Subject: service robots for our care homes

Hello,

I buy equipment for a city's public care homes. We are preparing a tender for an elderly care service robot: a friendly upright figure with head, arms and a touch screen. It drives to a resident by itself, talks, listens, gives reminders and puts through video calls. It need not gesture or fetch anything, and it is not a walking aid. We expect to order 200 a year, at a middle price.

Our corridors are crowded. The robot must fit a 700 x 700 mm footprint, stay under 1.7 m, and turn on the spot within 800 mm. Two people must be able to lift it into a van, so 50 kg at most. It should keep up with a resident at 0.7 m/s, cross 10 mm door sills, climb 1:12 ramps, and stand still on one if the power fails. It must steer round people and never drive down open stairs.

Residents sit or stand. Screen and emergency stop belong between 800 and 1,250 mm above the floor. From 0.6 m away, the camera must see faces from 1.2 to 1.6 m high. People will grab it: hand and head must each bear 60 N, and 50 N at head height must not overturn it. The base should be strong enough for 100 kg on a level floor, as we may add a cabinet later.

It works ten hours on a charge, on 24 V like our other equipment, and recharges within six hours without staff. Rooms are warm and sometimes damp, and everything is wiped with disinfectant daily. No cables may show.

Our own technicians do the repairs. Fuses, computers and control electronics should come out with hand tools, without lifting off the bodywork. The robot will be assessed to ISO 13482.

Kind regards,
Equipment purchasing, municipal care homes

# The design

The corridor sets the base and the resident's face sets the height. I take 600 x 580 mm at the hem and 1,500 mm to the crown. The budget was 38 kg, but the parts add up to about 42 kg, and I size the drive for that. The load cases:

- 60 N at the head, 1,351 mm up
- 60 N at the hand, which is 60 x 0.502 = 30 N m at the shoulder
- 34 N of slope on a ramp (42 x 9.81 / 12)
- 100 kg on the base

Nothing has to gesture, so head and arms are fixed. Moving shoulders would add motors, and pinch points beside the trunk, for no need in the brief.

## Keeping two wheels on the floor

Two driven wheels can steer by their difference in speed. With their axle 200 mm behind the middle and castors only in front, the front corners of this base would sweep a circle of 1,008 mm. With the axle through the middle they sweep 657 mm, so that is the layout, with a 75 mm castor in each corner.

Six wheels do not share an uneven floor by themselves. When the front castors stand on a 10 mm sill, the axle line rises 5.6 mm; at the foot of a 1:12 ramp it rises 8.3 mm. Rigidly mounted drive wheels would hang in the air there. So each drive wheel is sprung, with 10.3 mm of travel down and 8.5 mm up. The crest of the ramp needs 8.3 mm up, which leaves little.

For the drive I compare geared motors with hub motors. Two gearmotors some 150 mm long would fill 300 of the 362 mm between the wheel carriers, just where the battery should lie. Hub motors of 6.5 inch leave that room free. They are rated 5 N m each, and the ramp asks 34 x 0.0825 / 2 = 1.4 N m. Each has a spring-applied 3 N m brake for the power failure.

Each axle lies in a slot in the underside of a milled aluminium carrier, held by a steel cap with four screws, so the wheel drops out below. The carrier slides on two 12 mm hardened posts, 90 mm apart. The tyre runs 50 mm outboard of them, and near full drop each spring gives only 8 N, so I use 57 mm ball bushings for their low friction. Two springs of 3 N/mm, compressed 13 mm, give about 78 N. With about 38 N of wheel and carrier, each tyre presses with 116 N.

Two aluminium plates, 6.35 mm below and 4.76 mm above, are joined by twelve pillars and hold all this. Both are laser cut, which needs no tooling at 200 a year. Four acetal feet hang 14 mm above the floor to catch a tilt fore and aft.

## A steel spine inside nylon

The body is large, hollow and rounded. Injection tools of that size are hard to justify for 200 sets, and formed sheet would leave a seam along every arm. I choose rotomoulded PA6 with a 3 mm wall, routed open and painted. It asks for generous radii and an even wall.

Nylon swells by up to 0.9% in damp warmth. Over the 725 mm from waist to shoulder that is 6.5 mm, so a body that carried its own head and arms would move them about. A welded frame of two 25.4 x 1.6 mm square tubes carries them instead. A 60 N push at the head gives 69 N m at its foot, and 69,000 / (2 x 1,065 mm³) = 32 MPa. Each arm bolts to a 19 mm square stub. The 30 N m gives that about 45 MPa in the plain tube and 73 MPa at its outer screw hole.

The shells may grow. Skirt and hood are held by flanged bushes that let them slide, and pins stand in slots that point at one fixed pin. The shoulder plates pass the trunk through openings 12 mm taller than they are. Centred, these would leave 6 mm below the plates, and a trunk that grows by 6.5 mm would touch them. So they sit 3 mm lower, which leaves 9 mm for the growth and the error in routing.

## Stairs, people and faces

A lidar looks out through a 50 mm slot across the front of the base, and five ultrasonic pairs look over it. Four infrared sensors look down and outward past the castors. Ahead they see an edge 260 mm before the first wheel reaches it. From 0.8 m/s, with 30 ms of delay and 1.5 m/s², the robot would stop in 24 + 213 = 237 mm, only 23 mm short of the edge. So the controller caps the speed at 0.7 m/s: 21 + 163 = 184 mm. Astern I hold it to 0.4 m/s: 65 mm against 150 mm.

The camera sits in the forehead, 1,446 mm up, aimed 4° down. Its 64° field covers 1,010 to 1,765 mm at 0.6 m. The screen's middle is 1,021 mm up.

One latching stop button sits on the back, 1,078 mm up. A resident in front would have to reach round for it, so a second one sits under the screen, 903 mm up. Each has two contacts, wired in series with those of the other. Each of the two circuits holds its own relay of two in series; a press on either button drops both, and the brakes close. They give 6 / 0.0825 = 73 N at the tyres, against 34 N on the ramp.

## Energy and leads

Ten hours at 48 W take 480 Wh. A 24 V pack of 20 Ah would hold just that, with no reserve for ageing cells, so I take 25 Ah: 600 Wh, and still 480 Wh at 80% of its capacity. With cells of 3.2 Ah in place of 2.5 Ah it needs no more room. It lies low in the base plate on its own tray. At 5 A it takes back 25 Ah in five hours, by a socket or by two horizontal contact bars at the back. Long bars forgive a sideways error in docking.

Leads rise through two 38 mm grommets in the upper plate, run up between the frame's two posts and pass a grommet in the neck. None shows outside.

## Building it and getting back in

The chassis is built, wired and tried in the open. Then skirt and hood are lowered over it, and their leads are plugged in through a 424 x 126 mm opening at the back. The trunk follows, screwed from below, then the arms, and the head on its post.

That same opening serves repairs. Power board with both fuses, controller and navigation computer stand side by side behind it. The main board comes out by the hatch in the back. The motor driver sits under the upper plate, out of reach from either, so it drops out below on its own tray, like the battery. Its three leads to the deck are unplugged behind the panel, and the two motor leads are long enough to let it down by 100 mm. The leads to both covers have service loops, so each comes away far enough to be unplugged.

## Against the brief

- **Footprint and height:** met; 600 x 583 mm over the charging contacts, and 1,500 mm.
- **Turning within 800 mm:** met, 657 mm.
- **Mass:** met, about 42 kg.
- **Speed:** met on the level, 0.7 m/s at 81 rpm, but not with a 100 kg cabinet (see stairs); missed down a ramp, where I hold it to 0.6 m/s. I ask the buyer whether both will do: down the ramp, from 0.7 m/s at 1 m/s², it would stop in 21 + 245 = 266 mm, too late.
- **10 mm sill:** to be tested. The front castors, with about 98 N on them, need 91 N of the 121 N at rated torque. The drive wheels then need 4.6 N m each and a friction of 0.54 from rest, so a wet floor wants a slow run-up. On a narrow sill they run out of travel at 8.5 mm and lift the body for the last 1.5 mm.
- **1:12 ramp, driving and holding:** met for torque, 1.4 of 5 N m, and brakes, 73 N against 34 N. Grip on a wet floor is to be tested: at the ramp's foot the springs leave each tyre about 66 N, so 34 N ask a friction of 0.26. So is the crest, with 0.2 mm of travel to spare.
- **Stairs:** to be tested; at 0.7 m/s the margin ahead is 76 mm. With a 100 kg cabinet, the brakes' 73 N slow the 142 kg by only 0.5 m/s², so a setting in the controller then holds it to 0.4 m/s ahead, 12 + 160 = 172 mm, and to 0.3 m/s astern, 9 + 90 = 99 mm. Down a ramp the controller holds the robot to 0.6 m/s.
- **Steering round people:** steering to be tested; missed for touch. A touch bumper must go round the skirt and drop the drive relays, and the model that follows doesn't have it. The footprint leaves it 50 mm on each side, but from 0.7 m/s the brakes alone, at 73 / 42 = 1.7 m/s², need 144 mm. Its give, the speed near people and its way past the charging contacts have to be worked out together, before release.
- **Screen and stop height:** met, from 885 mm at the front stop's lower rim to about 1,100 mm at the top of the one on the back.
- **Camera:** met, 1,010 to 1,765 mm where 1,200 to 1,600 mm are asked.
- **Talking, listening, reminders and video calls:** four microphones, two speakers, camera and screen are in the model; software and hearing in a noisy corridor are to be tested.
- **60 N on hand and head:** the steel tubes are well within yield, at 73 of 235 MPa; their welds, the rungs that hold the neck and the bolted nylon walls are to be tested.
- **50 N without overturning:** to be tested. I estimate 62 N in the weakest direction, but the body already leans on its springs from about 21 N.
- **100 kg on the level:** to be tested. Trailing, the front castors sit nearer the load and take about 325 N each of their 736 N, and their steel bridges about 87 MPa; the plates need a load test, with the openings for battery and motor driver in the lower one. With that load the robot will not climb a slippery ramp, nor stand on a 1:12 one if the power fails: 142 x 9.81 / 12 = 116 N pull at it, and the brakes hold 73 N. Before a cabinet is fitted, it needs either stronger brakes with stiffer springs for grip, or a setting that keeps it off ramps. It also needs a mount past the nylon hood to the foot plate, which isn't in the model yet.
- **24 V:** met.
- **Ten hours:** to be tested; the 25 Ah pack still gives the 480 Wh at 80% of its capacity.
- **Recharging within six hours:** missed without staff. The robot has contacts and a receiver for docking, but the dock itself is still to be designed: its sprung contacts, its beacon and the way it guides the robot in have to be worked out, and the model has no dock. By the socket it takes five hours at full current, but only while the computers sleep: awake, the robot would take up to 2 A of the 5 A, and 25 Ah would need over eight hours. So the controller lets them sleep on charge; the taper at the end is to be tested.
- **Damp and wiping:** to be tested on the paint, and on the bare acrylic of visor, camera window and screen bezel, which alcohol can craze. The motors are ordered splash-proof, to IP54. At the full 0.9% the trunk uses 6.5 mm of its 9 mm at the shoulders.
- **No visible cables:** met.
- **Repairs:** met for fuses, base boards, main board and motor driver. Changing the driver or the battery is a workshop job from below.
- **ISO 13482:** to be assessed.
- **Price:** not costed.

design.py (build123d, millimetres) builds the pieces and their assembly, and ends with product, the parts list, where each made piece names the folder of its shop programs. Its other words: bodies: what moves as one, the first standing still; joins: how the copies of a body hold; joints: a tree, each at 0 in the pose drawn; holds_by: the pair that keeps a setting, or hand, or load; stops: copies that meet at the end of a range; rolls: how it runs on the floor; springs: their two ends; cables: drawn only; order: each copy with the way it comes from, and how far; show: about six seconds of the product at work; along: threaded on before the wire is fixed; in_place: wound, tied or threaded where it sits; carries: the load of its use; yearly: how many are made in a year; spec: the ratings, loads, sizes and flows of such a product; drives: what moves each axis. Part 1 of 3:

FILE: design.py
"""Elder-care service robot, 1.5 m: moulded shells on a two-wheel chassis with four castors."""
import functools
import math

from build123d import *


UP = (Align.CENTER, Align.CENTER, Align.MIN)
DOWN = (Align.CENTER, Align.CENTER, Align.MAX)
SIDES = (-1, 1)

# ---------------------------------------------------------------- shells
WALL = 3
MELT = 1.5  # radius that the melt leaves in a corner of the room inside
HEIGHT = 1500

BASE_W, BASE_D = 600, 580  # at the skirt's hem
BASE_FLAT, BASE_CORNER = 92, 200  # half of the straight front, and the corner's radius
BASE_DRAFT = 6
HEM_Z, SLOT_Z, SLOT_TOP, BASE_TOP = 45, 200, 250, 383
BASE_ROUND, LIP_ROUND = 38, 4
SLOT_BACK = ((95, -95), (330, 35))  # the slot's back wall runs out to each flank

HIP_Z, HIP_ROUND = 623, 7
LEG_ROWS = ((BASE_TOP, 240, 190, 42), (503, 294, 220, 46), (HIP_Z, 334, 236, 50))  # z, width, depth, corner
GROOVE_R, GROOVE_DEEP = 24, 9

TORSO_ROWS = ((HIP_Z, 362, -125, 125, 54), (760, 383, -133, 131, 56), (900, 388, -134, 132, 56), (1050, 371, -125, 127, 52), (1240, 325, -104, 114, 46))  # z, width, front, back, corner
DECK_AT, DECK_SLOPE = (-122, 1182), 8.5  # front edge; it rises to the back
CHEST_AT, CHEST_LEAN = (-141, 1021), 6.4  # middle of the screen
CHEST_FACE = ((154, 230), (156, 90), (154, 0), (149, -60), (139, -103), (122, -138))  # half outline of the raised housing
CHEST_ROOT = ((146, 230), (170, 90), (179, 0), (179, -70), (170, -135), (150, -195))
CHEST_DEEP = 62
SCREEN_W, SCREEN_H, RECESS, RECESS_DRAFT = 275, 195, 13, 7
NECK_D, NECK_HOLE, NECK_Z = 122, 138, 1176

HEAD_R, HELMET = 145, 3.5  # the helmet stands proud of the ball, over crown, ears and back
HEAD_Y, HEAD_Z = -3, HEIGHT - HEAD_R - HELMET
HELMET_BROW, HELMET_LEAN, HELMET_HEM, HELMET_RAMP = 62, 5, 74, 7  # its rims lie before and under the head's centre
HEAD_CHIN = 36  # degrees under the ball's equator where it starts to draw in to the neck
NECK_TOP = 1210
VISOR_W, VISOR_H, VISOR_R, VISOR_Z, VISOR_T = 194, 132, 38, 1356, 1.7
TRAY_T, TRAY_LIP, GLUE = 2.4, 1.8, 0.1  # the black tray behind the visor
REBATE, REBATE_ROUND, VISOR_GAP = VISOR_T + TRAY_LIP + 2 * GLUE, 1.8, 1
BROW_W, BROW_H, BROW_AT, BROW_LEAN = 94, 34, (-131, 1446), 14  # camera boss
EAR_X, EAR_D, EAR_H = 140, 100, 11

SHOULDER_Z, ARM_X, SHOULDER_D = 1108, 242, 82
SLEEVE_Z, SLEEVE_D = (895, 1061), 90
FOREARM_D, WRIST_D, BALL_D, BALL_Z = 76, 68, 82, 606

CHEST = Plane((0, *CHEST_AT), (1, 0, 0), (0, -math.cos(math.radians(CHEST_LEAN)), math.sin(math.radians(CHEST_LEAN))))
BROW = Plane((0, *BROW_AT), (1, 0, 0), (0, -math.cos(math.radians(BROW_LEAN)), math.sin(math.radians(BROW_LEAN))))
FACE = Plane((0, HEAD_Y, VISOR_Z), (1, 0, 0), (0, -1, 0))
EARS = [Plane((s * EAR_X, HEAD_Y, HEAD_Z), (0, s, 0), (s, 0, 0)) for s in SIDES]
HATCH_W, HATCH_H, HATCH_T, HATCH_LAP = 230, 290, 3, 16  # service hatch in the back
HATCH = Plane((0, 126, 850), (-1, 0, 0), (0, 1, 0))
DECK = Plane((0, *DECK_AT), (1, 0, 0), (0, -math.sin(math.radians(DECK_SLOPE)), math.cos(math.radians(DECK_SLOPE))))
(_Z0, _W0, _, _B0, _), (_Z1, _W1, _, _B1, _) = TORSO_ROWS[-2:]  # above the hatch, flanks and back are flat
FLANK_LEAN, BACK_LEAN = math.atan2((_W0 - _W1) / 2, _Z1 - _Z0), math.atan2(_B0 - _B1, _Z1 - _Z0)
SHOULDER = Plane((_W0 / 2 - (SHOULDER_Z - _Z0) * math.tan(FLANK_LEAN), 0, SHOULDER_Z), (0, 1, 0), (math.cos(FLANK_LEAN), 0, math.sin(FLANK_LEAN)))
STOP_Z = 1078  # stop button on the back
STOP = Plane((0, _B0 - (STOP_Z - _Z0) * math.tan(BACK_LEAN), STOP_Z), (-1, 0, 0), (0, math.cos(BACK_LEAN), math.sin(BACK_LEAN)))
FRONT_STOP = Plane(CHEST.from_local_coords((0, -119, 0)), (1, 0, 0), CHEST.z_dir)  # a second one, on the housing under the screen
STOPS = (STOP, FRONT_STOP)
RECESS_FLOOR = CHEST.offset(-RECESS)


def grid(dx, dy, x=0.0, y=0.0):
    """Four places, dx by dy apart, round x, y."""
    return [(x + i * dx / 2, y + j * dy / 2) for j in SIDES for i in SIDES]


def pairs(*places):
    """Each place and its mirror image across the middle."""
    return [(s * x, y) for x, y in places for s in SIDES]


def facing_down(z, y=0.0):
    """A level plane as seen from below."""
    return Plane((0, y, z), (1, 0, 0), (0, 0, -1))


def from_below(places):
    return [(x, -y) for x, y in places]


def base_inset(z, wall=0.0):
    """How far the base's side, or its inner face, stands in from the hem at that height."""
    return (z - HEM_Z) * math.tan(math.radians(BASE_DRAFT)) + wall / math.cos(math.radians(BASE_DRAFT))


def base_side(z, turn, along=0.0):
    """The plane that touches the base's side; turn is 0 at the front and 180 at the back."""
    a, lean = math.radians(turn), math.radians(BASE_DRAFT)
    out, r = Vector(math.sin(a), -math.cos(a), 0), BASE_CORNER - base_inset(z)
    centre = Vector(along, math.copysign(BASE_D / 2 - BASE_CORNER, out.Y), z)
    return Plane(centre + out * r, (math.cos(a), math.sin(a), 0), out * math.cos(lean) + Vector(0, 0, math.sin(lean)))


def rear_corner(x, z):
    """The plane that touches a rear corner of the base, x from the middle."""
    swing = math.degrees(math.asin((abs(x) - BASE_FLAT) / (BASE_CORNER - base_inset(z))))
    return base_side(z, math.copysign(180 - swing, x), math.copysign(BASE_FLAT, x))


# ---------------------------------------------------------------- fittings of the shells
SONAR_Z, SONAR_PITCH, SONAR_HOLE, SONAR_CAN = 287, 24, 19, 16
SONAR_TURNS = (-52, -11, 0, 11, 52)
SONARS = [base_side(SONAR_Z, a, math.copysign(BASE_FLAT, a) if a else 0) for a in SONAR_TURNS]
BEZEL_D, BEZEL_RIM, BEZEL_L = 23.5, 2.5, 11
MIC_AT, MIC_HOLE, MIC_BORE, MIC_RING, MIC_RIM, MIC_L = pairs((18, 134), (54, 134)), 11, 8, 15, 1.5, 18
MIC_SCREWS, MIC_SPACER, SPACER_HOLE = pairs((49, 73)), 3, 4.3
SCREEN_SCREWS, SCREEN_VIEW, SCREEN_EAR = grid(250, 168), (217, 136), 3  # 10.1 inch, 16:10
FRAME_T, SCREEN_FACE = 2, RECESS + 0.5  # the black bezel covers the screen's screws
SCREEN_SLOT, SCREEN_SLOT_AT = (182, 22), -82
LENS_AT, LENS_HOLE, SLIT_AT, SLIT = pairs((15, 0)), 15, pairs((28, 0)), (4, 16)
CAMERA_SCREWS, WINDOW = pairs((36, 0)), (82, 25, 2)
# On its wedge the camera looks a little down: at 0.6 m it sees from 1010 to 1760 high, a seated face and a standing one.
CAMERA_DIP, CAMERA_BACK, LENS_D, WEDGE, WEDGE_EAR = 4, 9, 12, (85, 22, 4), 3
CAMERA = Plane(BROW.offset((WINDOW[2] - WALL) / 2).location * Rot(BROW_LEAN + CAMERA_DIP, 0, 0)).offset(-CAMERA_BACK)
FACE_LEDGE, FACE_SCREWS, FACE_TAB, FACE_TAB_X = 7, pairs((66, 0)), (36, 32), 52  # two tabs carry the face board
FACE_DEEP, TRAY_FLOOR, TRAY_BOSS, TRAY_WAY = 92, 2.4, 3, (140, 92, 14)
EAR_RINGS, EAR_HOLE, EAR_WALL, EAR_TOP = ((0, 1), (8, 6), (15, 12), (22, 16), (29, 18), (36, 20)), 2.4, 2, 86  # radius, holes
SPEAKER_W, SPEAKER_CUT, SPEAKER_SCREWS, GASKET_T, GASKET_GAP = 66, 61, grid(53, 53), 3, 2
DOWEL_D, DOWEL_L, DOWEL_HOLE = 4, 16, 4.3  # two spring pins locate each shell
# Damp and warmth swell the nylon by 0.9% at most, 2.3 at the base's outer pins. Hood, legs and head each have one round hole for a pin, and slots that point at it; the skirt's slots point at the hood's pin.
ANCHOR, SWELL, LOOSE_HOLE = (0, 65), 3, 7  # the pin from which base and legs grow; a slot's travel each way; a cover's hole for M4
SLIDE_D, SLIDE_FLANGE, SLIDE_RIM, SLIDE_PLAY = 10, 19.05, 2, 0.4  # flanged bushes take the screws' squeeze, and let skirt and hood slide on the deck
SLIDE_HOLE = 11.2  # the hood's bushes pass through the skirt, and bear on the heads of the hood's rivet nuts
ARM_BOLTS, ARM_DOWELS, ARM_PLATE = grid(26, 39), [(0, s * 22) for s in SIDES], 58
ROOT_R, ROOT_WAY = 35.5, (64, 25, 4)  # two backing plates go in by this window, and clamp the arm's end wall on a washer as wide as the arm
ARM_SLOT, ARM_SLOT_AT = (ARM_PLATE + 0.6, ARM_PLATE + 12), (0, -3)  # the frame carries the arms; the nylon trunk may be 3 short or 9 long
NECK_BOLTS, NECK_DOWELS, NECK_WAY, NECK_WAY_AT = grid(54, 54), pairs((42, 0)), 32, (0, 34)
HIP_WAY, COLLAR, COLLAR_H, COLLAR_WAY = (250, 150, 30), (248, 148, 29), 12, (226, 126, 18)  # the legs' collar stands in the torso
WAIST_BOLTS, WAIST_DOWELS, WAIST_WAY = grid(120, 130), [(0, s * ANCHOR[1]) for s in SIDES], (170, 104, 12)
WAIST_SPACER, WAIST_HOLE = (12, 6.4), 13.5  # spacers lie in the hood's top, between the waist plate and the heads of the legs' rivet nuts
HEM_FLANGE, BASE_WAY, WAY_FRONT = 5, 64, 14  # insets of the openings in skirt and hood
SKIRT_SCREWS, HOOD_SCREWS, HOOD_DOWELS = pairs((62, -165)), pairs((246, 108), (36, 246)), pairs((252, ANCHOR[1]))
HATCH_SCREWS, HATCH_USB = grid(HATCH_W - HATCH_LAP, HATCH_H - 60), (0, -105)
HATCH_VENTS = [(x, y + 10 * k) for y in (-70, 70) for k in range(5) for x in (-42, 42)]
PANEL_Z, PANEL_SIZE, PANEL_T, PANEL_WAY = 276, (468, 144, 22), 2.36, (424, 126, 12)  # the switch panel, drawn from 3 sheet, wraps round the back of the hood; all three boards come out by its opening
PANEL, PANEL_VIEW = base_side(PANEL_Z, 180), Plane((0, BASE_D / 2 - base_inset(SLOT_Z), PANEL_Z), (-1, 0, 0), (0, 1, 0))
PANEL_SCREWS, (JACK_AT, SWITCH_AT), SWITCH_HOLE, JACK_HOLE = [rear_corner(*p) for p in grid(444, 80, y=PANEL_Z)], pairs((38, 0)), 22.5, 8.3
PANEL_VENT, PANEL_VENTS = (56, 8), grid(2 * SWITCH_AT[0], 86)
DOCK, DOCK_BLOCK, DOCK_BAR, DOCK_PITCH = base_side(122, 180), (150, 56, 6), (120, 12), 26  # charging contacts
DOCK_SCREWS, DOCK_STUDS, STUD_HOLE, DOCK_SINK = grid(90, DOCK_PITCH), [(0, s * DOCK_PITCH / 2) for s in SIDES], 9, 3
STERN, STERN_SENSORS, RECEIVER_AT, SENSOR_HOLE = base_side(170, 180), pairs((70, 0)), (0, 0), 18.5  # they look back and find the dock
# A drop sensor looks down and outward past each castor: two through the roof of the lidar's slot, two through the skirt's rear corners
CLIFF_TILT, CLIFF_TURN, CLIFF_FRONT, CLIFF_REAR, CLIFF_WINDOW = 45, 30, pairs((167, -220)), pairs((199, 125)), 25  # front: x, y; rear: x, z
CLIFF_W, CLIFF_EYE, CLIFF_ARM, CLIFF_FOOT, CLIFF_SCREWS = 10, 30, 24, 66, [(-48, 0), (-60, 0)]  # its bracket, from the window's middle
CLIFFS = [*(Plane((x, y, SLOT_TOP), Vector(0, -1, 0).rotate(Axis.Z, math.copysign(CLIFF_TURN, x)), (0, 0, -1)) for x, y in CLIFF_FRONT),
          *(Plane(side.origin, -side.y_dir, side.z_dir) for side in (rear_corner(*p) for p in CLIFF_REAR))]
NUT_SIZES = {3: (5, 6.2, 7, 4, 3.7), 4: (6, 7.4, 8, 5, 4.7), 5: (7, 8.4, 9.5, 6.5, 5.6), 6: (9, 10.4, 11, 8, 7.2)}  # rivet nuts: hole, countersink, length as set, thread, neck

# ---------------------------------------------------------------- chassis, all of it
THIN, SHEET, PLATE, THICK = 1.52, 3.04, 4.76, 6.35  # stock gauges
CLEAR = {3: 3.4, 4: 4.5, 5: 5.5, 6: 6.6, 8: 9}
UPPER_TOP = SLOT_Z - WALL
UPPER_Z = UPPER_TOP - PLATE
PILLAR_L, PILLAR_D, PILLAR_TAP = 138, 15.875, 14
FLOOR_TOP = UPPER_Z - PILLAR_L
FLOOR_Z = FLOOR_TOP - THICK
FLOOR_INSET, UPPER_INSET = HEM_FLANGE + 3, 24  # the skirt is lowered over both plates
FLOOR_EDGE, FLOOR_CORNER = 0.5, 6  # hands reach the base plate under the skirt, and leads pass its wells: its edges are broken and its corners round
PILLARS = pairs((100, -90), (130, 70), (36, -240), (36, 222)) + grid(440, 212)

WHEEL_D, WHEEL_W, WHEEL_X = 165, 46, 250  # 6.5 inch hub motor
AXLE_Z, AXLE_D, AXLE_FLAT = WHEEL_D / 2, 16, 6.5
WHEEL_WELL, AXLE_WAY = (58, 170), (167, 50)  # a wheel drops out below, axle and all
POST_X, POST_PITCH, POST_D, POST_PLAY = 200, 90, 12, 0.01
POSTS, BUSHES = grid(2 * POST_X, POST_PITCH), [(0, s * POST_PITCH / 2) for s in SIDES]
SPIGOT_D, SPIGOT_L, SPIGOT_PLAY, SPIGOT_SINK = 9, 4.5, 0.05, 10  # each end of a post stands in a reamed hole
CLIP_GROOVE, CLIP_D, CLIP_T, CLIP_LAND = 10, 20, 1.2, 3  # E-clip DIN 6799
CARRIER_BAR, CARRIER_L, CLAMP_W, CLAMP_GAP, AXLE_SLOT = 38.1, 136, 46, 0.5, AXLE_D + 0.1
CARRIER_UNDER = AXLE_FLAT - CLAMP_GAP
CLAMP_SCREWS, CLAMP_TAP = grid(20, 30), 13
BUSH_D, BUSH_L, BUSH_FLANGE, BUSH_RIM, BUSH_PITCH = 21, 57, (26, 42), 6, 32  # linear ball bushing LMH12L
BUSH_BORE, BUSH_EAR, BUSH_WAY = BUSH_D + 0.2, 1.9, 8.5  # the bushings settle on the posts once both plates hold these; their screws then go in through the base plate
BUSH_SCREWS = [(x, y + s * BUSH_PITCH / 2) for x, y in BUSHES for s in SIDES]
REBOUND_T, SEAT_T, BUMP_L, BUMP_WALL = 6, 2.5, 47, 1.6
BUSH_Z, CLIP_Z = AXLE_Z - CARRIER_UNDER - BUSH_RIM, UPPER_Z - CLIP_LAND - CLIP_T
SPRING_Z, SPRING_TOP = BUSH_Z + BUSH_L + SEAT_T, CLIP_Z - SEAT_T
SPRING_OUTER, SPRING_WIRE, SPRING_COILS, SPRING_FREE, SPRING_L = 21, 2, 8, 68.5, SPRING_TOP - SPRING_Z  # 3 N/mm, 39 N each as fitted: a wheel that drops soon stops lifting the body
DROP, BUMP = BUSH_Z - FLOOR_TOP - REBOUND_T, SPRING_L - BUMP_L  # 10.3 down and 8.5 up; a 12.7 step, or either end of a 1:12 ramp, takes 8.3 at most

CASTORS, CASTOR_WELL, CASTOR_TURN = grid(318, 404), 130, 31  # as far into the corners as they can swing
CASTOR_D, CASTOR_W, CASTOR_H, CASTOR_OFF = 75, 25, 100, 24  # 3 inch castor
CASTOR_PLATE, CASTOR_T, CASTOR_BOLTS = (77, 67), 2.5, grid(61.5, 51.5)
CASTOR_HUB, CASTOR_AXLE, CASTOR_RACE, CASTOR_RH = 32, 8, 50, 9
BRIDGE_SPAN, BRIDGE_W, BRIDGE_L, BRIDGE_SCREWS = 132, 76, 180, grid(164, 44)
BRIDGES = [Pos(x, y) * Rot(0, 0, -math.copysign(CASTOR_TURN, x * y)) for x, y in CASTORS]
# A push of 21 to 29 N at the head leans the body on its springs. At 50 N it leans 1.5 degrees sideways, on a bump tube; fore and aft the wheels' weight and then the feet hold it. It overturns at 62 to 72 N.
FEET, FOOT_D, FOOT_LEAD, FOOT_TAP, FOOT_L = pairs((70, -256), (70, 268)), 25.4, 5, 16, FLOOR_Z - 14  # they clear a 12.7 sill
SENSOR_L = 41

BATTERY, PAD_T, CUSHION_T, CUSHION_GAP = (190, 135, 72), 2, 4, 2.8  # 7S8P pack of 3.2 Ah cells
BATTERY_AT, BATTERY_Z = (0, 60), FLOOR_Z + PAD_T  # behind the axle, so that the trailing castors share their load evenly
BATTERY_PLAY, BATTERY_PLUG = 1, (4, BATTERY[1] / 2 + 12, 58)
BELLY, BELLY_SCREWS = (244, 150), grid(222, 104)  # the pack drops out below, on its tray
STRAP_X, STRAP_W, STRAP_L, STRAP_SCREWS = 38, 25, 186, pairs((83, 0))
STRAP_H = BATTERY_Z + BATTERY[2] + CUSHION_GAP - FLOOR_TOP
CHOCK, CHOCK_SCREWS = (24, 60, 20), [(15, s * 18) for s in SIDES]  # foot, width, height
CHOCK_X = BATTERY[0] / 2 + BATTERY_PLAY
DRIVER, DRIVER_AT, DRIVER_SCREWS = (140, 84, 32), (0, -140), grid(128, 60)
DRIVER_TRAY, DRIVER_TRAY_SCREWS = (184, 100), grid(164, 60)  # the driver drops out below too, between the castors
RESISTOR, RESISTOR_AT, RESISTOR_SCREWS, RESISTOR_FOOT, RESISTOR_L = (65.5, 47.5, 26), (0, 186), grid(35, 37), 3.5, 88
LIDAR_AT, LIDAR_D, LIDAR_H, LIDAR_SCREWS, LIDAR_WAY = (0, -165), 77, 39, grid(43, 43), 16
COMPUTER, COMPUTER_SCREWS = (128, 100, 40), grid(118, 80)
RISERS, RISER_HOLE, RISER_BORE, DRIVER_WAY = pairs((96, 174)), 46, 38, 14
NOTCH_DEEP, STERN_NOTCH, CLIFF_NOTCH = 56, 24, 36  # the skirt's sensors pass the upper plate by these, and their leads come up there
BULKHEAD, BULKHEAD_Y, BULKHEAD_BEND = (28, 420, 141), 108, 4  # foot, width, height; the boards stand on it, and face the switch panel
BULKHEAD_SCREWS, REACH_WAY = [(19, y) for y in (-190, -78, 78, 190)], (100, 114, 10)  # with a board off, an arm reaches the sonars through its window

FOOT, FOOT_BOLTS = (190, 110), grid(160, 76)
TUBE, TUBE_WALL, TUBE_R, UPRIGHT_X = 25.4, 1.6, 3, 55
STUB, STUB_WALL, STUB_X = 19.05, 2.1, 24  # shoulder bracket: square tube, and its inner end
STUB_SCREWS, STUB_HOLE = [(33, 0), (58, 0)], 8  # under the neck's opening; the play takes up the torso's width
FRAME_TOP = SHOULDER_Z - STUB / 2
UPRIGHT_Z = UPPER_TOP + PLATE
UPRIGHT_L = FRAME_TOP - THICK - UPRIGHT_Z
WAIST, WAIST_TOP = (160, 150), BASE_TOP - WALL  # the hood's wide top gives to meet the plate
TOP, WELD_PLAY, COAT_PLAY = (150, 46), 0.4, 0.6  # round a tube that is welded in, or slides in once both are coated
RUNG, TIE_Z, TIE_PITCH, BUNDLE = (122, 24), 600, 20, 12  # the lowest rung carries the harness
NECK_FLANGE, NECK_FOOT, NECK_GROMMET = 104, 44, (25, 19)  # the grommet's hole and bore
NECK_END, NECK_SCREWS = 902, (917, 965)  # the neck's tube is screwed to two rungs, behind the hatch
NECK_L = NECK_Z - PLATE - NECK_END

# ---------------------------------------------------------------- boards: size, screws and plugs on the parts' side
PCB, STANDOFF = 1.6, 10
POWER, LOGIC, NAVIGATOR = (Plane((x, BULKHEAD_Y + STANDOFF, PANEL_Z), (-1, 0, 0), (0, 1, 0)) for x in (0, -140, 142))
POWER_SIZE, POWER_SCREWS = (144, 120), grid(132, 108)
POWER_PLUGS = dict(battery=(-58, 30), switch=(-18, 46), drive=(58, 30), brake=(29, 5), stop=(43, 3), enable=(60, 6), jack=(-62, 4), dock=(-62, -20), computer=(-28, -4), chest=(6, -4), logic=(65, -24))
LOGIC_SIZE, LOGIC_SCREWS = (120, 90), grid(110, 80)
LOGIC_PLUGS = dict(power=(-53, 2), can=(-34, -38), host=(-12, -38), front=(53, 22), rear=(53, 3), stern=(53, -19), **{f"sonar{k}": (36 - 18 * k, 38) for k in range(5)})
BASE_BOARDS = [(POWER, POWER_SCREWS), (LOGIC, LOGIC_SCREWS), (NAVIGATOR, COMPUTER_SCREWS)]
MAIN_SIZE, MAIN_SCREWS, MAIN = (84, 146), grid(64, 134), Plane((0, TUBE / 2 + PLATE + STANDOFF, 850), (-1, 0, 0), (0, 1, 0))
MAIN_PLUGS = dict(supply=(-16, -73), lan=(0, -73), usb=(17, -73), screen=(20, 73), mics=(10, 73), ear0=(2, 73), camera=(-6, 73), face=(-14, 73), ear1=(-22, 73))
EARS_PLUG = (0, -29, -20)
VOICE_SIZE, VOICE_MID = (126, 78), 105
VOICE = Plane(CHEST.from_local_coords((0, VOICE_MID, -RECESS - WALL - MIC_SPACER)), (-1, 0, 0), -CHEST.z_dir)
VOICE_SCREWS, VOICE_MICS, VOICE_PLUG = [(-x, v - VOICE_MID) for x, v in MIC_SCREWS], [(-x, v - VOICE_MID) for x, v in MIC_AT], (28, -30)
MODULE, MODULE_AT, MODULE_SPAN, PIN_PITCH = (40, 24), (-40, -10), 34, 2.54
MODULE_POLES = (6, 5)  # the voice module stands on two unlike rows of pins, so it goes in one way only
MODULE_PINS = [(s * MODULE_SPAN / 2, (MODULE_POLES[0] - poles) * PIN_PITCH / 2) for s, poles in zip(SIDES, MODULE_POLES)]
SMILE_SIZE, SMILE_PLUG = (150, 100), (40, -25)
SMILE = Plane((0, HEAD_Y - FACE_DEEP, HEAD_Z), (1, 0, 0), (0, -1, 0))
LAMP_PITCH, LAMP_RISE, LAMP_COUNT = 5.5, 3, 8  # each eye and the mouth is a chevron of lamps
LAMPS = [(x + k * LAMP_PITCH, y - way * (abs(k) - 0.5) * LAMP_RISE) for x, y, way in ((-33, 37, 1), (33, 37, 1), (0, -45, -1)) for k in (j - (LAMP_COUNT - 1) / 2 for j in range(LAMP_COUNT))]


# ================================================================ outer bodies; with a wall, the rooms inside them
def base_outline(inset, z=0.0):
    """Straight front and back, round corners, gently bowed flanks."""
    cy, reach = BASE_D / 2 - BASE_CORNER, BASE_W / 2 - BASE_FLAT - BASE_CORNER
    span = (cy ** 2 + reach ** 2) / (2 * reach)  # from a corner's centre to the flank's
    r, turn = BASE_CORNER - inset, math.asin(cy / span)
    px, py = BASE_FLAT + r * math.cos(turn), cy + r * math.sin(turn)
    with BuildSketch(Plane.XY.offset(z)) as outline:
        with BuildLine():
            for s in SIDES:
                Line((s * BASE_FLAT, s * (cy + r)), (-s * BASE_FLAT, s * (cy + r)))
                RadiusArc((s * BASE_FLAT, s * (cy + r)), (s * px, s * py), r)
                ThreePointArc((s * px, py), (s * (BASE_W / 2 - inset), 0), (s * px, -py))
                RadiusArc((s * px, -s * py), (s * BASE_FLAT, -s * (cy + r)), r)
        make_face()
    return outline.sketch.face()


@functools.cache
def skirt_body(wall=0.0):
    with BuildPart() as body:
        loft([base_outline(base_inset(z, wall), z) for z in (HEM_Z + wall, SLOT_Z - wall)], ruled=True)
        fillet(body.edges().group_by(Axis.Z)[-1] + body.edges().group_by(Axis.Z)[0], LIP_ROUND - wall)
    return body.part


def lidar_slot(wall=0.0):
    (x0, y0), (x1, y1) = SLOT_BACK
    with BuildPart() as slot:
        with BuildSketch(Plane.XY.offset(SLOT_Z - 20)) as plan:
            Polygon((-x1, -330), (x1, -330), (x1, y1), (x0, y0), (-x0, y0), (-x1, y1), align=None)
            fillet([v for v in plan.vertices() if abs(v.X) < x1], 60)
            if wall:
                offset(amount=wall, kind=Kind.INTERSECTION)
        extrude(amount=SLOT_TOP - SLOT_Z + 20 + wall)
        fillet(slot.edges().group_by(Axis.Z)[-1], LIP_ROUND + wall)
    return slot.part


@functools.cache
def hood_body(wall=0.0):
    """The base's top, with the lidar's slot across its front."""
    with BuildPart() as body:
        loft([base_outline(base_inset(z, wall), z) for z in (SLOT_Z + wall, BASE_TOP - wall)], ruled=True)
        fillet(body.edges().group_by(Axis.Z)[-1], BASE_ROUND - wall)
        add(lidar_slot(wall), mode=Mode.SUBTRACT)
        if wall:
            fillet({*body.edges(Select.NEW), *body.edges().group_by(Axis.Z)[0]}, MELT)
    return body.part


def leg_section(z, width, depth, corner, wall):
    """Two legs side by side: a rounded box with a groove before and behind."""
    with BuildSketch(Plane.XY.offset(z)) as section:
        RectangleRounded(width - 2 * wall, depth - 2 * wall, corner - wall)
        with GridLocations(0, depth + 2 * (GROOVE_R - GROOVE_DEEP), 1, 2):
            Circle(GROOVE_R + wall, mode=Mode.SUBTRACT)
        fillet([v for v in section.vertices() if 1 < abs(v.X) < GROOVE_R + wall], 6 - wall)
    return section.sketch.face()


@functools.cache
def legs_body(wall=0.0):
    with BuildPart() as body:
        loft([leg_section(*row, wall) for row in LEG_ROWS])
        if wall:
            split(bisect_by=Plane.XY.offset(BASE_TOP + wall))
            split(bisect_by=Plane.XY.offset(HIP_Z - wall), keep=Keep.BOTTOM)
        with BuildSketch(Plane.XY.offset(HIP_Z - wall)):
            RectangleRounded(COLLAR[0] - 2 * wall, COLLAR[1] - 2 * wall, COLLAR[2] - wall)
        extrude(amount=COLLAR_H)
        if wall:
            fillet([e for e in body.edges().group_by(Axis.Z)[-3] if abs(e.center().X) < COLLAR[0] / 2 and abs(e.center().Y) < COLLAR[1] / 2], wall)
        fillet(body.edges().group_by(Axis.Z)[-1], 6 - wall)
    return body.part


def chest_outline(depth, wall):
    """The screen housing's section at that depth behind its face."""
    part = depth / CHEST_DEEP
    points = [(x0 + (x1 - x0) * part - 1.1 * wall, v0 + (v1 - v0) * part) for (x0, v0), (x1, v1) in zip(CHEST_FACE, CHEST_ROOT)]
    points[-1] = (points[-1][0] + 0.3 * wall, points[-1][1] + 1.35 * wall)
    with BuildSketch(CHEST.offset(-depth)) as outline:
        with BuildLine():
            for s in SIDES:
                Spline([(s * x, v) for x, v in points])
            for x, v in (points[0], points[-1]):
                Line((-x, v), (x, v))
        make_face()
    return outline.sketch.face()


def torso_section(z, width, front, back, corner, wall):
    with BuildSketch(Plane.XY.offset(z)) as section:
        with Locations((0, (front + back) / 2)):
            RectangleRounded(width - 2 * wall, back - front - 2 * wall, corner - wall)
    return section.sketch.face()


def recess(plane, width, height, corner, deep, wall, draft=0.0):
    """A moulded recess under the plane; with a wall, the hump that it makes inside."""
    with BuildPart() as cutter:
        for z in (-deep - wall, 20):
            grow = z * math.tan(math.radians(draft)) + wall
            with BuildSketch(plane.offset(z)):
                RectangleRounded(width + 2 * grow, height + 2 * grow, corner + grow)
        loft(ruled=True)
        fillet(cutter.faces().sort_by(Axis(plane.origin, plane.z_dir))[0].edges(), 2 + wall)
    return cutter.part


def screen_webs():
    """What the melt fills round the screen's recess: its foot, and the narrow gap at each lower corner."""
    edge, low = SCREEN_W / 2 - 1, -SCREEN_H / 2
    with BuildPart() as webs:
        for grow, z in ((2.4, -WALL - MELT), (2.4 + WALL + MELT, 0)):
            with BuildSketch(CHEST.offset(z)):
                RectangleRounded(SCREEN_W + 2 + 2 * grow, SCREEN_H + 2 + 2 * grow, 4 + grow)
        loft(ruled=True)
        for s in SIDES:
            with BuildSketch(Plane(CHEST.from_local_coords((s * edge, low, 0)), CHEST.y_dir, (1, 0, 0))):
                Polygon((-7, -1.5), (0.5, -8.2), (9, -5.1), (26, -1.5), align=None)
            extrude(amount=s * 12)
    return webs.part


@functools.cache
def torso_body(wall=0.0):
    """A barrel chest with the raised screen housing, a sloping deck, and recesses for screen and hatch."""
    with BuildPart() as chest:
        loft([chest_outline(depth, wall) for depth in (wall, CHEST_DEEP / 2, CHEST_DEEP)])
        fillet(chest.faces().sort_by(Axis(CHEST.origin, CHEST.z_dir))[-1].edges().sort_by(Axis.Z)[:-1], MELT if wall else WALL)
    with BuildPart() as body:
        loft([torso_section(*row, wall) for row in TORSO_ROWS[:-1]])
        if wall:
            split(bisect_by=Plane.XY.offset(HIP_Z + wall))
        fillet(body.edges().group_by(Axis.Z)[0], HIP_ROUND - wall)
        loft([torso_section(*row, wall) for row in TORSO_ROWS[-2:]], ruled=True)
        add(chest.part)
        split(bisect_by=DECK.offset(-wall), keep=Keep.BOTTOM)
        fillet(body.faces().filter_by(DECK).edges(), MELT if wall else 2.5)
        add(recess(HATCH, HATCH_W + 4, HATCH_H + 4, 22, 0, wall), mode=Mode.SUBTRACT)
        if wall:
            fillet(body.edges(Select.NEW), MELT)
            add(screen_webs(), mode=Mode.SUBTRACT)
        add(recess(CHEST, SCREEN_W + 2, SCREEN_H + 2, 4, RECESS, wall, RECESS_DRAFT), mode=Mode.SUBTRACT)
    return body.part


def ball(radius):
    """A ball about the head's centre, its seam at the back."""
    return Solid.make_sphere(radius, Plane((0, HEAD_Y, HEAD_Z), (0, 1, 0), (0, 0, 1)))


def rebate(wall):
    """The seat of tray and visor; with a wall, the hump that it makes inside."""
    with BuildPart() as cutter:
        with BuildSketch(FACE):
            RectangleRounded(VISOR_W + 2 * (VISOR_GAP + wall), VISOR_H + 2 * (VISOR_GAP + wall), VISOR_R + VISOR_GAP + wall)
        extrude(amount=HEAD_R + 10)
        add(ball(HEAD_R - REBATE - wall), mode=Mode.SUBTRACT)
        fillet(cutter.faces().filter_by(GeomType.SPHERE).edges(), REBATE_ROUND + wall)
    return cutter.part


def helmet(wall):
    """A larger ball as far as its two rims, where it ramps down into the head."""
    centre, lean = (0, HEAD_Y, HEAD_Z), math.radians(HELMET_LEAN)
    r, slope = HEAD_R + HELMET - wall, math.atan2(HELMET, HELMET_RAMP)
    with BuildPart() as cap:
        add(Solid.make_sphere(r, Plane(centre, (0, 0, -1), (1, 0, 0))))
        for toward, rim, side in ((Vector(0, -math.cos(lean), -math.sin(lean)), HELMET_BROW, -1), (Vector(0, 0, -1), HELMET_HEM, 1)):
            crest = math.asin(rim / (HEAD_R + HELMET)) - wall * math.tan(slope / 2) / r
            top, down = Vector(r * math.cos(crest), r * math.sin(crest)), Vector(-math.sin(crest + slope), math.cos(crest + slope))
            foot, back = top + down * 2 * HELMET_RAMP, top - down * 3 * r
            with BuildSketch(Plane(centre, toward.cross(Vector(side, 0, 0)), (side, 0, 0))):
                Polygon((0, back.Y), (back.X, back.Y), (foot.X, foot.Y), (0, foot.Y), align=None)
            revolve(axis=Axis(centre, toward), mode=Mode.INTERSECT)
        fillet(cap.faces().filter_by(GeomType.SPHERE).edges().filter_by(lambda e: e.length > r), 10 - wall)
    return cap.part


@functools.cache
def head_body(wall=0.0):
    """A ball that draws in to the neck, with the helmet, the camera's boss, two ear bosses and the visor's rebate."""
    chin, (vx, vz) = math.radians(HEAD_CHIN), (NECK_D / 2, NECK_TOP - HEAD_Z)
    dx, dz = HEAD_R * math.cos(chin) - vx, -HEAD_R * math.sin(chin) - vz
    jaw = (dx ** 2 + dz ** 2) / (2 * (dx * math.cos(chin) - dz * math.sin(chin)))  # radius of the jaw's arc
    cx, cz = (HEAD_R - jaw) * math.cos(chin), (jaw - HEAD_R) * math.sin(chin)
    nape = (vx - wall, cz - math.sqrt((jaw - wall) ** 2 - (vx - wall - cx) ** 2))
    with BuildPart() as brow:
        with BuildSketch(BROW.offset(-wall)):
            RectangleRounded(BROW_W - 1.6 * wall, BROW_H - 1.6 * wall, 7 - wall)
        with BuildSketch(BROW.offset(-70)):
            with Locations((0, 9)):
                RectangleRounded(BROW_W + 36 - 2.1 * wall, BROW_H + 30 - 2.1 * wall, 20 - wall)
        loft(ruled=True)
        fillet(brow.faces().sort_by(Axis.Y)[0].edges(), 4 - wall)
    with BuildPart() as body:
        with BuildSketch(Plane((0, HEAD_Y, HEAD_Z), (0, 1, 0), (1, 0, 0))) as half:
            with BuildLine():
                crown = CenterArc((0, 0), HEAD_R - wall, 90, -90 - HEAD_CHIN)
                RadiusArc(crown @ 1, nape, jaw - wall)
                Polyline(nape, (nape[0], NECK_Z + wall - HEAD_Z), (0, NECK_Z + wall - HEAD_Z), crown @ 0)
            make_face()
            fillet(half.vertices().sort_by_distance((*nape, 0))[0], 8 + wall)
            fillet(half.vertices().sort_by_distance((vx, NECK_Z - HEAD_Z, 0))[0], 6 - wall)
        revolve(axis=Axis((0, HEAD_Y, 0), (0, 0, 1)))
        add(brow.part)
        if wall:
            fillet(body.edges(Select.NEW), wall)
        add(helmet(wall))
        for ear in EARS:
            with Locations(ear.offset(-wall)):
                Box(2 * EAR_D, 2 * EAR_D, 20, align=UP, mode=Mode.SUBTRACT)
                Cone(EAR_D / 2 + 12 - 0.5 * wall, EAR_D / 2 + 2 - 0.5 * wall, 12, align=DOWN)
        add(rebate(wall), mode=Mode.SUBTRACT)
        if wall:
            fillet(body.edges(Select.NEW), MELT + 0.5)
    return body.part


@functools.cache
def arm_body(wall=0.0):
    """The arm on the +x side: the shoulder's bend, the sleeve, the forearm and the ball."""
    r, (low, high), rise, rings = SHOULDER_D / 2, SLEEVE_Z, SLEEVE_Z[1] + 2, []
    over, under = (SHOULDER.from_local_coords((0, s * r, 0)) for s in (1, -1))
    for t in map(math.radians, range(0, 91, 15)):  # the rings fan out round the armpit
        outer, inner = (Vector(p.X + (x - p.X) * math.sin(t), 0, rise + (p.Z - rise) * math.cos(t)) for p, x in ((over, ARM_X + r), (under, ARM_X - r)))
        across = outer - inner
        rings.append(Face(Wire.make_circle(across.length / 2 - wall, Plane((outer + inner) / 2, -across, (across.Z, 0, -across.X)))))
    with BuildPart() as bend:
        loft(rings)
        split(bisect_by=SHOULDER.offset(SHEET + wall))
    wrist = (WRIST_D / 2 - wall, BALL_Z + math.sqrt((BALL_D / 2 - wall) ** 2 - (WRIST_D / 2 - wall) ** 2))
    with BuildPart() as body:
        with BuildSketch(Plane((ARM_X, 0, 0), (-1, 0, 0), (0, 1, 0))) as half:
            with BuildLine():
                cuff, top = (SLEEVE_D / 2 - 1.5 - wall, low + 5 + 0.4 * wall), (SLEEVE_D / 2 - 1.5 - wall, high - 3 - 0.4 * wall)
                Polyline((0, BALL_Z - BALL_D / 2 + wall), (0, rise), (r - wall, rise), (r - wall, high - 0.4 * wall), top)
                ThreePointArc(top, (SLEEVE_D / 2 + 0.5 - wall, (low + high) / 2), cuff)
                Polyline(cuff, (FOREARM_D / 2 - wall, low + 0.4 * wall), wrist)
                RadiusArc(wrist, (0, BALL_Z - BALL_D / 2 + wall), BALL_D / 2 - wall, short_sagitta=True)
            make_face()
            fillet(half.vertices().sort_by_distance((*wrist, 0))[0], 6 + wall)
        revolve(axis=Axis((ARM_X, 0, 0), (0, 0, 1)))
        add(bend.part)
    return body.part


# ================================================================ shells
def on(plane, places):
    """A location on the plane for each place."""
    return [plane.location * Pos(*p) for p in places]


def holes_at(plane, places, d, deep, over=2.0):
    """Holes into the part that is being built, from over the plane to deep under it."""
    return Compound([Solid.make_cylinder(d / 2, deep + over, Plane(plane.from_local_coords((*p, -deep)), plane.x_dir, plane.z_dir)) for p in places])


def sinks(plane, places, d):
    """90 degree countersinks."""
    return Compound([Solid.make_cone(1, d / 2 + 0.5, d / 2 - 0.5, Plane(plane.from_local_coords((*p, 1 - d / 2)), plane.x_dir, plane.z_dir)) for p in places])


def rounded(width, height, corner, at=(0, 0)):
    with BuildSketch() as outline:
        with Locations(at):
            RectangleRounded(width, height, corner) if 2 * corner < min(width, height) else SlotOverall(max(width, height), min(width, height), rotation=90 * (height > width))
    return outline.sketch.face()


def slot_toward(anchor, at, width, travel=SWELL):
    """A slot that points at the anchor, with that travel each way."""
    with BuildSketch() as outline:
        with Locations(at):
            SlotCenterToCenter(2 * travel, width, rotation=math.degrees(math.atan2(at[1] - anchor[1], at[0] - anchor[0])))
    return outline.sketch.face()


def rear_way():
    """The opening between skirt and hood, behind the lidar's slot."""
    (x0, y0), (x1, y1) = ((x, y + WAY_FRONT) for x, y in SLOT_BACK)
    with BuildSketch() as way:
        add(base_outline(BASE_WAY))
        Polygon((-x1, 330), (-x1, y1), (-x0, y0), (x0, y0), (x1, y1), (x1, 330), align=None, mode=Mode.INTERSECT)
        fillet([v for v in way.vertices() if v.Y < y1], 12)
    return way.sketch.face()


HIP, NECK, SOLE, HOOD_FOOT = facing_down(HIP_Z), facing_down(NECK_Z, HEAD_Y), facing_down(BASE_TOP), facing_down(SLOT_Z)
FLANKS, ARM_ROOT = (SHOULDER, Plane(Rot(0, 0, 180) * SHOULDER.location)), Plane(SHOULDER.offset(SHEET).origin, SHOULDER.x_dir, -SHOULDER.z_dir)
# Routed openings: plane, outline, and how far over and under the plane the cut reaches.
OPENINGS = {
    "skirt": [(facing_down(HEM_Z), base_outline(HEM_FLANGE), 1, WALL + 1), (Plane.XY.offset(SLOT_Z), rear_way(), 1, WALL + 1),
              (Plane.XY.offset(SLOT_Z), Pos(LIDAR_AT) * Face(Wire.make_circle(LIDAR_D / 2 + SWELL)), 1, WALL + 1),
              *((Plane.XY.offset(SLOT_Z), slot_toward(ANCHOR, p, width), 1, WALL + 1) for places, width in ((HOOD_DOWELS, DOWEL_HOLE), (SKIRT_SCREWS, SLIDE_D + SLIDE_PLAY)) for p in places)],
    "hood": [(HOOD_FOOT, rear_way().mirror(Plane.XZ), 1, WALL + 1), (Plane.XY.offset(BASE_TOP), rounded(*WAIST_WAY), 1, WALL + 1), (PANEL_VIEW, rounded(*PANEL_WAY), 0, 70),
             *((HOOD_FOOT, slot_toward(*from_below([ANCHOR, p]), DOWEL_HOLE), 1, WALL + 1) for p in HOOD_DOWELS)],
    "legs": [(SOLE, rounded(*WAIST_WAY), 1, WALL + 1), (Plane.XY.offset(HIP_Z + COLLAR_H), rounded(*COLLAR_WAY), 1, WALL + 1),
             (SOLE, slot_toward(*from_below([ANCHOR, WAIST_DOWELS[0]]), DOWEL_HOLE, SWELL / 2), 1, WALL + 1)],
    "torso": [(HATCH, rounded(HATCH_W - 2 * HATCH_LAP - 4, HATCH_H - 2 * HATCH_LAP, 12), 1, WALL + 1), (RECESS_FLOOR, rounded(*SCREEN_SLOT, SCREEN_SLOT[1] / 2, (0, SCREEN_SLOT_AT)), 1, WALL + 1),
              (HIP, rounded(*HIP_WAY), 1, WALL + 1), (Plane((0, HEAD_Y, DECK_AT[1] + 17)), Face(Wire.make_circle(NECK_HOLE / 2)), 13, 15),
              *((flank, rounded(*ARM_SLOT, ARM_SLOT[0] / 2, ARM_SLOT_AT), 1, WALL + 1) for flank in FLANKS)],
    "head": [(FACE.offset(HEAD_R - 10), rounded(VISOR_W - 2 * FACE_LEDGE, VISOR_H - 2 * FACE_LEDGE, VISOR_R - FACE_LEDGE), 12, 40), *((BROW, rounded(*SLIT, SLIT[0] / 2, p), 1, WALL + 1) for p in SLIT_AT),
             (NECK, slot_toward(*NECK_DOWELS, DOWEL_HOLE, SWELL / 2), 1, WALL + 1)],
    "arm": [(ARM_ROOT, rounded(*ROOT_WAY), 1, WALL + 1)],
}
M3_SINK = 6.8
CLIFF_HOLES = [holes for wall in CLIFFS for holes in ((wall, [(0, 0)], CLIFF_WINDOW), (wall, CLIFF_SCREWS, CLEAR[3]))]

# Drilled holes: plane, places, diameter, and the countersink's if there is one.
HOLES = {
    "skirt": [(Plane.XY.offset(SLOT_Z), HOOD_SCREWS, SLIDE_HOLE), (DOCK, DOCK_SCREWS, CLEAR[4]), (DOCK, DOCK_STUDS, STUD_HOLE), (STERN, [*STERN_SENSORS, RECEIVER_AT], SENSOR_HOLE), *CLIFF_HOLES[4:]],
    "hood": [(HOOD_FOOT, from_below(HOOD_SCREWS), *NUT_SIZES[5][:2]), (Plane.XY.offset(BASE_TOP), WAIST_BOLTS, WAIST_HOLE), (Plane.XY.offset(BASE_TOP), WAIST_DOWELS[:1], 5 + SWELL), (Plane.XY.offset(BASE_TOP), [ANCHOR], DOWEL_HOLE),
             *((side, [(0, 0)], *NUT_SIZES[4][:2]) for side in PANEL_SCREWS), *((side, pairs((SONAR_PITCH / 2, 0)), SONAR_HOLE) for side in SONARS), *CLIFF_HOLES[:4]],
    "legs": [(SOLE, WAIST_BOLTS, *NUT_SIZES[5][:2]), (SOLE, from_below([ANCHOR]), DOWEL_HOLE)],
    "torso": [(HATCH, HATCH_SCREWS, *NUT_SIZES[4][:2]), *((stop, [(0, 0)], 22.5) for stop in STOPS), (CHEST, MIC_AT, MIC_HOLE), (RECESS_FLOOR, SCREEN_SCREWS, *NUT_SIZES[4][:2]), (RECESS_FLOOR, MIC_SCREWS, CLEAR[3], M3_SINK)],
    "head": [(NECK, NECK_BOLTS, *NUT_SIZES[5][:2]), (NECK, NECK_DOWELS[:1], DOWEL_HOLE), (NECK, from_below([NECK_WAY_AT]), NECK_WAY), (BROW, LENS_AT, LENS_HOLE),
             *(holes for ear in EARS for holes in ((ear, [(0, 0)], SPEAKER_CUT), (ear, SPEAKER_SCREWS, *NUT_SIZES[3][:2])))],
    "arm": [(ARM_ROOT, ARM_BOLTS, CLEAR[5]), (ARM_ROOT, ARM_DOWELS, DOWEL_HOLE)],
}
PANEL_HOLES = [(PANEL, [SWITCH_AT], SWITCH_HOLE), (PANEL, [JACK_AT], JACK_HOLE), *((side, [(0, 0)], LOOSE_HOLE) for side in PANEL_SCREWS)]
HOLE_DEEP = WALL + 3


def shell(body, name):
    """A moulded skin, routed and drilled."""
    with BuildPart() as skin:
        add(body())
        add(body(WALL), mode=Mode.SUBTRACT)
        for plane, outline, over, under in OPENINGS[name]:
            extrude(plane.offset(over) * outline, amount=over + under, dir=-plane.z_dir, mode=Mode.SUBTRACT)
        for plane, places, d, *sink in HOLES[name]:
            add(holes_at(plane, places, d, HOLE_DEEP), mode=Mode.SUBTRACT)
            if sink:
                add(sinks(plane, places, *sink), mode=Mode.SUBTRACT)
    return skin.part


def make_skirt():
    return shell(skirt_body, "skirt")


def make_hood():
    return shell(hood_body, "hood")


def make_legs():
    return shell(legs_body, "legs")


def make_torso():
    return shell(torso_body, "torso")


def make_head():
    return shell(head_body, "head")


def make_arm():
    return shell(arm_body, "arm")


# ================================================================ flat and bent pieces
def blank(outline, holes=(), windows=()):
    """What the laser cuts: an outline, round holes as (places, diameter), and windows."""
    with BuildSketch() as flat:
        add(outline)
        for places, d in holes:
            with Locations(*places):
                Circle(d / 2, mode=Mode.SUBTRACT)
        for window in windows:
            add(window, mode=Mode.SUBTRACT)
    return flat.sketch.face()


def plate(flat, thickness, taps=()):
    """A blank of that thickness, with tapped or drilled holes as (places, diameter)."""
    with BuildPart() as piece:
        extrude(flat, amount=thickness, dir=(0, 0, 1))
        for places, d in taps:
            with Locations(*places):
                Hole(d / 2)
    return piece.part


def about(centre, places):
    return [(centre[0] + x, centre[1] + y) for x, y in places]


STRAP_FEET, TRAY_SCREWS = about(BATTERY_AT, [(s * STRAP_X, x) for s in SIDES for x, _ in STRAP_SCREWS]), about(BATTERY_AT, BELLY_SCREWS)
CHOCK_FEET = [(s * (CHOCK_X + x), s * y) for s in SIDES for x, y in CHOCK_SCREWS]
BRIDGE_FEET = [tuple((bridge * Pos(*p)).position)[:2] for bridge in BRIDGES for p in BRIDGE_SCREWS]
BULKHEAD_FEET = [(y, BULKHEAD_Y - x) for x, y in BULKHEAD_SCREWS]
DRIVER_FEET = about(DRIVER_AT, DRIVER_TRAY_SCREWS)
FLOOR_TAPS = [(BRIDGE_FEET + STRAP_FEET + about(BATTERY_AT, CHOCK_FEET) + TRAY_SCREWS + DRIVER_FEET, 5), (about(RESISTOR_AT, RESISTOR_SCREWS), 4)]
UPPER_SINK = 11.4
UPPER_TAPS, BACKING_TAPS = [(SKIRT_SCREWS + BULKHEAD_FEET, 4)], [(ARM_BOLTS[2:], 5)]
TOP_SCREWS = pairs(*STUB_SCREWS)
TOP_TAPS, RUNG_TAPS = [(TOP_SCREWS, 6)], [([(x, 0) for x, _ in MAIN_SCREWS[:2]], 3)]
DOCK_TAPS = [([(x, 0) for x, _ in DOCK_SCREWS[:2]], 4), ([(DOCK_STUDS[0][0], 0)], 3)]


def tube_way(play, x=0.0):
    return rounded(TUBE + play, TUBE + play, TUBE_R - 0.5, (x, 0))


def battery_way():
    """The pack's opening in the base plate, with a notch for its plug."""
    with BuildSketch() as way:
        Rectangle(*(size + 2 * BATTERY_PLAY + 3 for size in BATTERY[:2]))
        with Locations(BATTERY_PLUG[:2]):
            Rectangle(34, 30)
        fillet(way.vertices(), 4)
    return way.sketch.face()


def belly_blank():
    return blank(rounded(*BELLY, 10), [(BELLY_SCREWS, CLEAR[5]), (CHOCK_FEET, 7)])


def driver_tray_blank():
    return blank(rounded(*DRIVER_TRAY, 10), [(DRIVER_TRAY_SCREWS, CLEAR[5])])


def floor_blank():
    with BuildSketch() as well:  # each wheel's well opens to its flank
        with Locations((WHEEL_X + WHEEL_WELL[0] / 2, 0)):
            Rectangle(2 * WHEEL_WELL[0], WHEEL_WELL[1])
        with Locations((WHEEL_X, 0)):
            Rectangle(WHEEL_X - AXLE_WAY[0], AXLE_WAY[1], align=(Align.MAX, Align.CENTER))
        fillet(well.vertices(), FLOOR_CORNER)
        with Locations((POST_X, 0)):  # the way to the bushings' inner screws
            SlotCenterToCenter(POST_PITCH - BUSH_PITCH, BUSH_WAY, rotation=90)
    with BuildSketch() as outline:
        add(base_outline(FLOOR_INSET))
        for bridge, (_, y) in zip(BRIDGES, CASTORS):  # each castor's well opens to its corner
            with Locations(bridge * Pos(0, math.copysign(CASTOR_WELL / 2, y))):
                SlotCenterToCenter(CASTOR_WELL, CASTOR_WELL, rotation=90, mode=Mode.SUBTRACT)
        fillet([v for v in outline.vertices() if any(CASTOR_WELL / 2 + 1 < math.hypot(v.X - x, v.Y - y) < 0.7 * CASTOR_WELL for x, y in CASTORS)], FLOOR_CORNER)
        with PolarLocations(0, 2):
            add(well.sketch, mode=Mode.SUBTRACT)
        fillet([v for v in outline.vertices() if abs(v.X) > WHEEL_X and abs(v.Y) < WHEEL_WELL[1] / 2 + 1], FLOOR_CORNER)
    holes = [(PILLARS, CLEAR[5]), (FEET, CLEAR[6]), (grid(2 * POST_X, POST_PITCH + BUSH_PITCH), BUSH_WAY), (HOOD_SCREWS, 22), (WAIST_BOLTS[:2], DRIVER_WAY)]
    return blank(outline.sketch.face(), holes, [Pos(BATTERY_AT) * battery_way(), rounded(DRIVER[0] + 3, DRIVER[1] + 3, 4, DRIVER_AT)])


def floor_rims(face):
    """On one face of the base plate: the outline, the openings for pack and motor driver, and the holes that stay open for a screwdriver."""
    return [wire for wire in face.wires().sort_by(SortBy.LENGTH, reverse=True) if wire.bounding_box().size.X > BUSH_WAY - 1]


def notch(side, width):
    """A way down past the upper plate's edge, for what stands inside the skirt at that plane."""
    mouth, inward = Vector(side.origin.X, side.origin.Y), -Vector(side.z_dir.X, side.z_dir.Y).normalized()
    with BuildSketch() as way:
        SlotCenterPoint(mouth, mouth + inward * NOTCH_DEEP, width)
    return way.sketch.face()


def upper_blank():
    holes = [(FOOT_BOLTS, CLEAR[8]), (HOOD_SCREWS, SLIDE_D + 2 * SWELL), (WAIST_BOLTS, DRIVER_WAY), (about(LIDAR_AT, LIDAR_SCREWS), CLEAR[3]), ([LIDAR_AT], LIDAR_WAY), (RISERS, RISER_HOLE), (pairs((150, -170)), 120)]
    notches = [*(notch(Plane(place), STERN_NOTCH) for place in on(STERN, [*STERN_SENSORS, RECEIVER_AT])), *(notch(side, CLIFF_NOTCH) for side in CLIFFS[2:])]
    return blank(base_outline(UPPER_INSET), holes, [*(rounded(56, 110, 20, p) for p in pairs((154, -18))), rounded(110, 66, 20, (0, 158)), *notches])


def foot_blank():
    return blank(rounded(*FOOT, 12), [(FOOT_BOLTS, CLEAR[8]), (pairs((UPRIGHT_X, 0)), 8), ([(0, 0)], 56)])


def waist_blank():
    slots = [slot_toward(ANCHOR, p, CLEAR[5], SWELL / 2) for p in WAIST_BOLTS]
    return blank(rounded(*WAIST, 10), [([(0, 0)], RISER_HOLE)], [*slots, *(tube_way(WELD_PLAY, s * UPRIGHT_X) for s in SIDES), *(rounded(90, 20, 10, (0, s * 44)) for s in SIDES)])


def top_blank():
    return blank(rounded(*TOP, 6), windows=[tube_way(COAT_PLAY)])


def rung_blank():
    return blank(rounded(*RUNG, 3), [(pairs((TIE_PITCH / 2, 0)), 5), ([(0, 0)], CLEAR[6])])


def neck_foot_blank():
    return blank(rounded(NECK_FOOT, NECK_FOOT, 6), windows=[tube_way(WELD_PLAY)])


def neck_flange_blank():
    return blank(Face(Wire.make_circle(NECK_FLANGE / 2)), [([NECK_WAY_AT], NECK_GROMMET[0]), (NECK_BOLTS, CLEAR[6])])


def shoulder_blank():
    return blank(Face(Wire.make_circle(ARM_PLATE / 2)), [(ARM_BOLTS, CLEAR[5])])


def washer_blank():
    return blank(Face(Wire.make_circle(SHOULDER_D / 2)), [(ARM_BOLTS, CLEAR[5]), (ARM_DOWELS, DOWEL_HOLE)])


def backing_blank():
    with BuildSketch() as outline:
        Circle(ROOT_R)
        split(bisect_by=Plane.ZX.offset(ROOT_WAY[1] / 2))
        fillet(outline.vertices().group_by(Axis.Y)[0], ROOT_WAY[2])
    return blank(outline.sketch.face(), [(ARM_DOWELS[1:], 5)])


def bezel_blank():
    return blank(rounded(SCREEN_W, SCREEN_H, 3), windows=[rounded(*(size + 0.6 for size in SCREEN_VIEW), 0.5)])


def cap_blank():
    return blank(rounded(CARRIER_BAR - 0.1, CLAMP_W, 4), [(CLAMP_SCREWS, CLEAR[5])])


def hatch_blank():
    return blank(rounded(HATCH_W, HATCH_H, 20), [(HATCH_SCREWS, LOOSE_HOLE), ([HATCH_USB], SWITCH_HOLE)], [rounded(64, 4, 2, p) for p in HATCH_VENTS])


def window_blank():
    width, height, _ = WINDOW
    with BuildSketch() as outline:
        Rectangle(width, height)
        SlotOverall(width, 1.4 * height, mode=Mode.INTERSECT)
        fillet([v for v in outline.vertices() if abs(v.Y) > height / 2 - 0.1], 3)
    return blank(outline.sketch.face(), [(LENS_AT, LENS_HOLE)], [rounded(*SLIT, SLIT[0] / 2, p) for p in SLIT_AT])


def contact_blank():
    return blank(rounded(*DOCK_BAR, DOCK_BAR[1] / 2))


def rebound_blank():
    return blank(Face(Wire.make_circle(12)), [([(0, 0)], POST_D + 0.2)])


def pad_blank():
    return blank(rounded(BATTERY[0] - 4, BATTERY[1] - 4, 6))


def cushion_blank():
    return blank(rounded(BATTERY[1] - 10, STRAP_W - 1, 2))


def gasket_blank():
    return blank(rounded(SPEAKER_W + 3, SPEAKER_W + 3, 12), [([(0, 0)], SPEAKER_CUT), (SPEAKER_SCREWS, 6.4)])


def make_base_plate():
    with BuildPart() as base:
        add(plate(floor_blank(), THICK, FLOOR_TAPS))
        chamfer([edge for face in base.faces().filter_by(Plane.XY) for rim in floor_rims(face) for edge in rim.edges()], FLOOR_EDGE)
        with Locations(*[(x, y, THICK) for x, y in POSTS]):
            CounterSinkHole(SPIGOT_D / 2, SPIGOT_SINK / 2, counter_sink_angle=90)
    return base.part


def make_battery_tray():
    return plate(belly_blank(), SHEET)


def make_driver_tray():
    return plate(driver_tray_blank(), PLATE, [(DRIVER_SCREWS, 4)])


def make_upper_plate():
    with BuildPart() as upper:
        add(plate(upper_blank(), PLATE, [*UPPER_TAPS, (HOOD_DOWELS, DOWEL_D)]))
        with Locations(*[(x, y, PLATE) for x, y in PILLARS]):
            CounterSinkHole(CLEAR[5] / 2, UPPER_SINK / 2, counter_sink_angle=90)
        with Locations(*on(facing_down(0), POSTS)):
            CounterSinkHole(SPIGOT_D / 2, SPIGOT_SINK / 2, counter_sink_angle=90)
    return upper.part


def make_foot_plate():
    return plate(foot_blank(), PLATE)


def make_waist_plate():
    return plate(waist_blank(), PLATE, [(WAIST_DOWELS, DOWEL_D)])


def make_top_plate():
    return plate(top_blank(), THICK, TOP_TAPS)


def make_rung():
    return plate(rung_blank(), PLATE, RUNG_TAPS)


def make_neck_foot():
    return plate(neck_foot_blank(), PLATE)


def make_neck_flange():
    return plate(neck_flange_blank(), PLATE, [(NECK_DOWELS, DOWEL_D)])


def make_shoulder_plate():
    return plate(shoulder_blank(), PLATE, [(ARM_DOWELS, DOWEL_D)])


def make_shoulder_washer():
    return plate(washer_blank(), SHEET)


def make_arm_backing():
    return plate(backing_blank(), PLATE, BACKING_TAPS)


def make_screen_bezel():
    return plate(bezel_blank(), FRAME_T)


def make_axle_cap():
    return plate(cap_blank(), THICK)


def make_back_hatch():
    return plate(hatch_blank(), HATCH_T)


def make_camera_window():
    return plate(window_blank(), WINDOW[2])


def make_dock_contact():
    return plate(contact_blank(), THICK, DOCK_TAPS)


def make_rebound_washer():
    return plate(rebound_blank(), REBOUND_T)


def make_battery_pad():
    return plate(pad_blank(), PAD_T)


def make_strap_cushion():
    return plate(cushion_blank(), CUSHION_T)
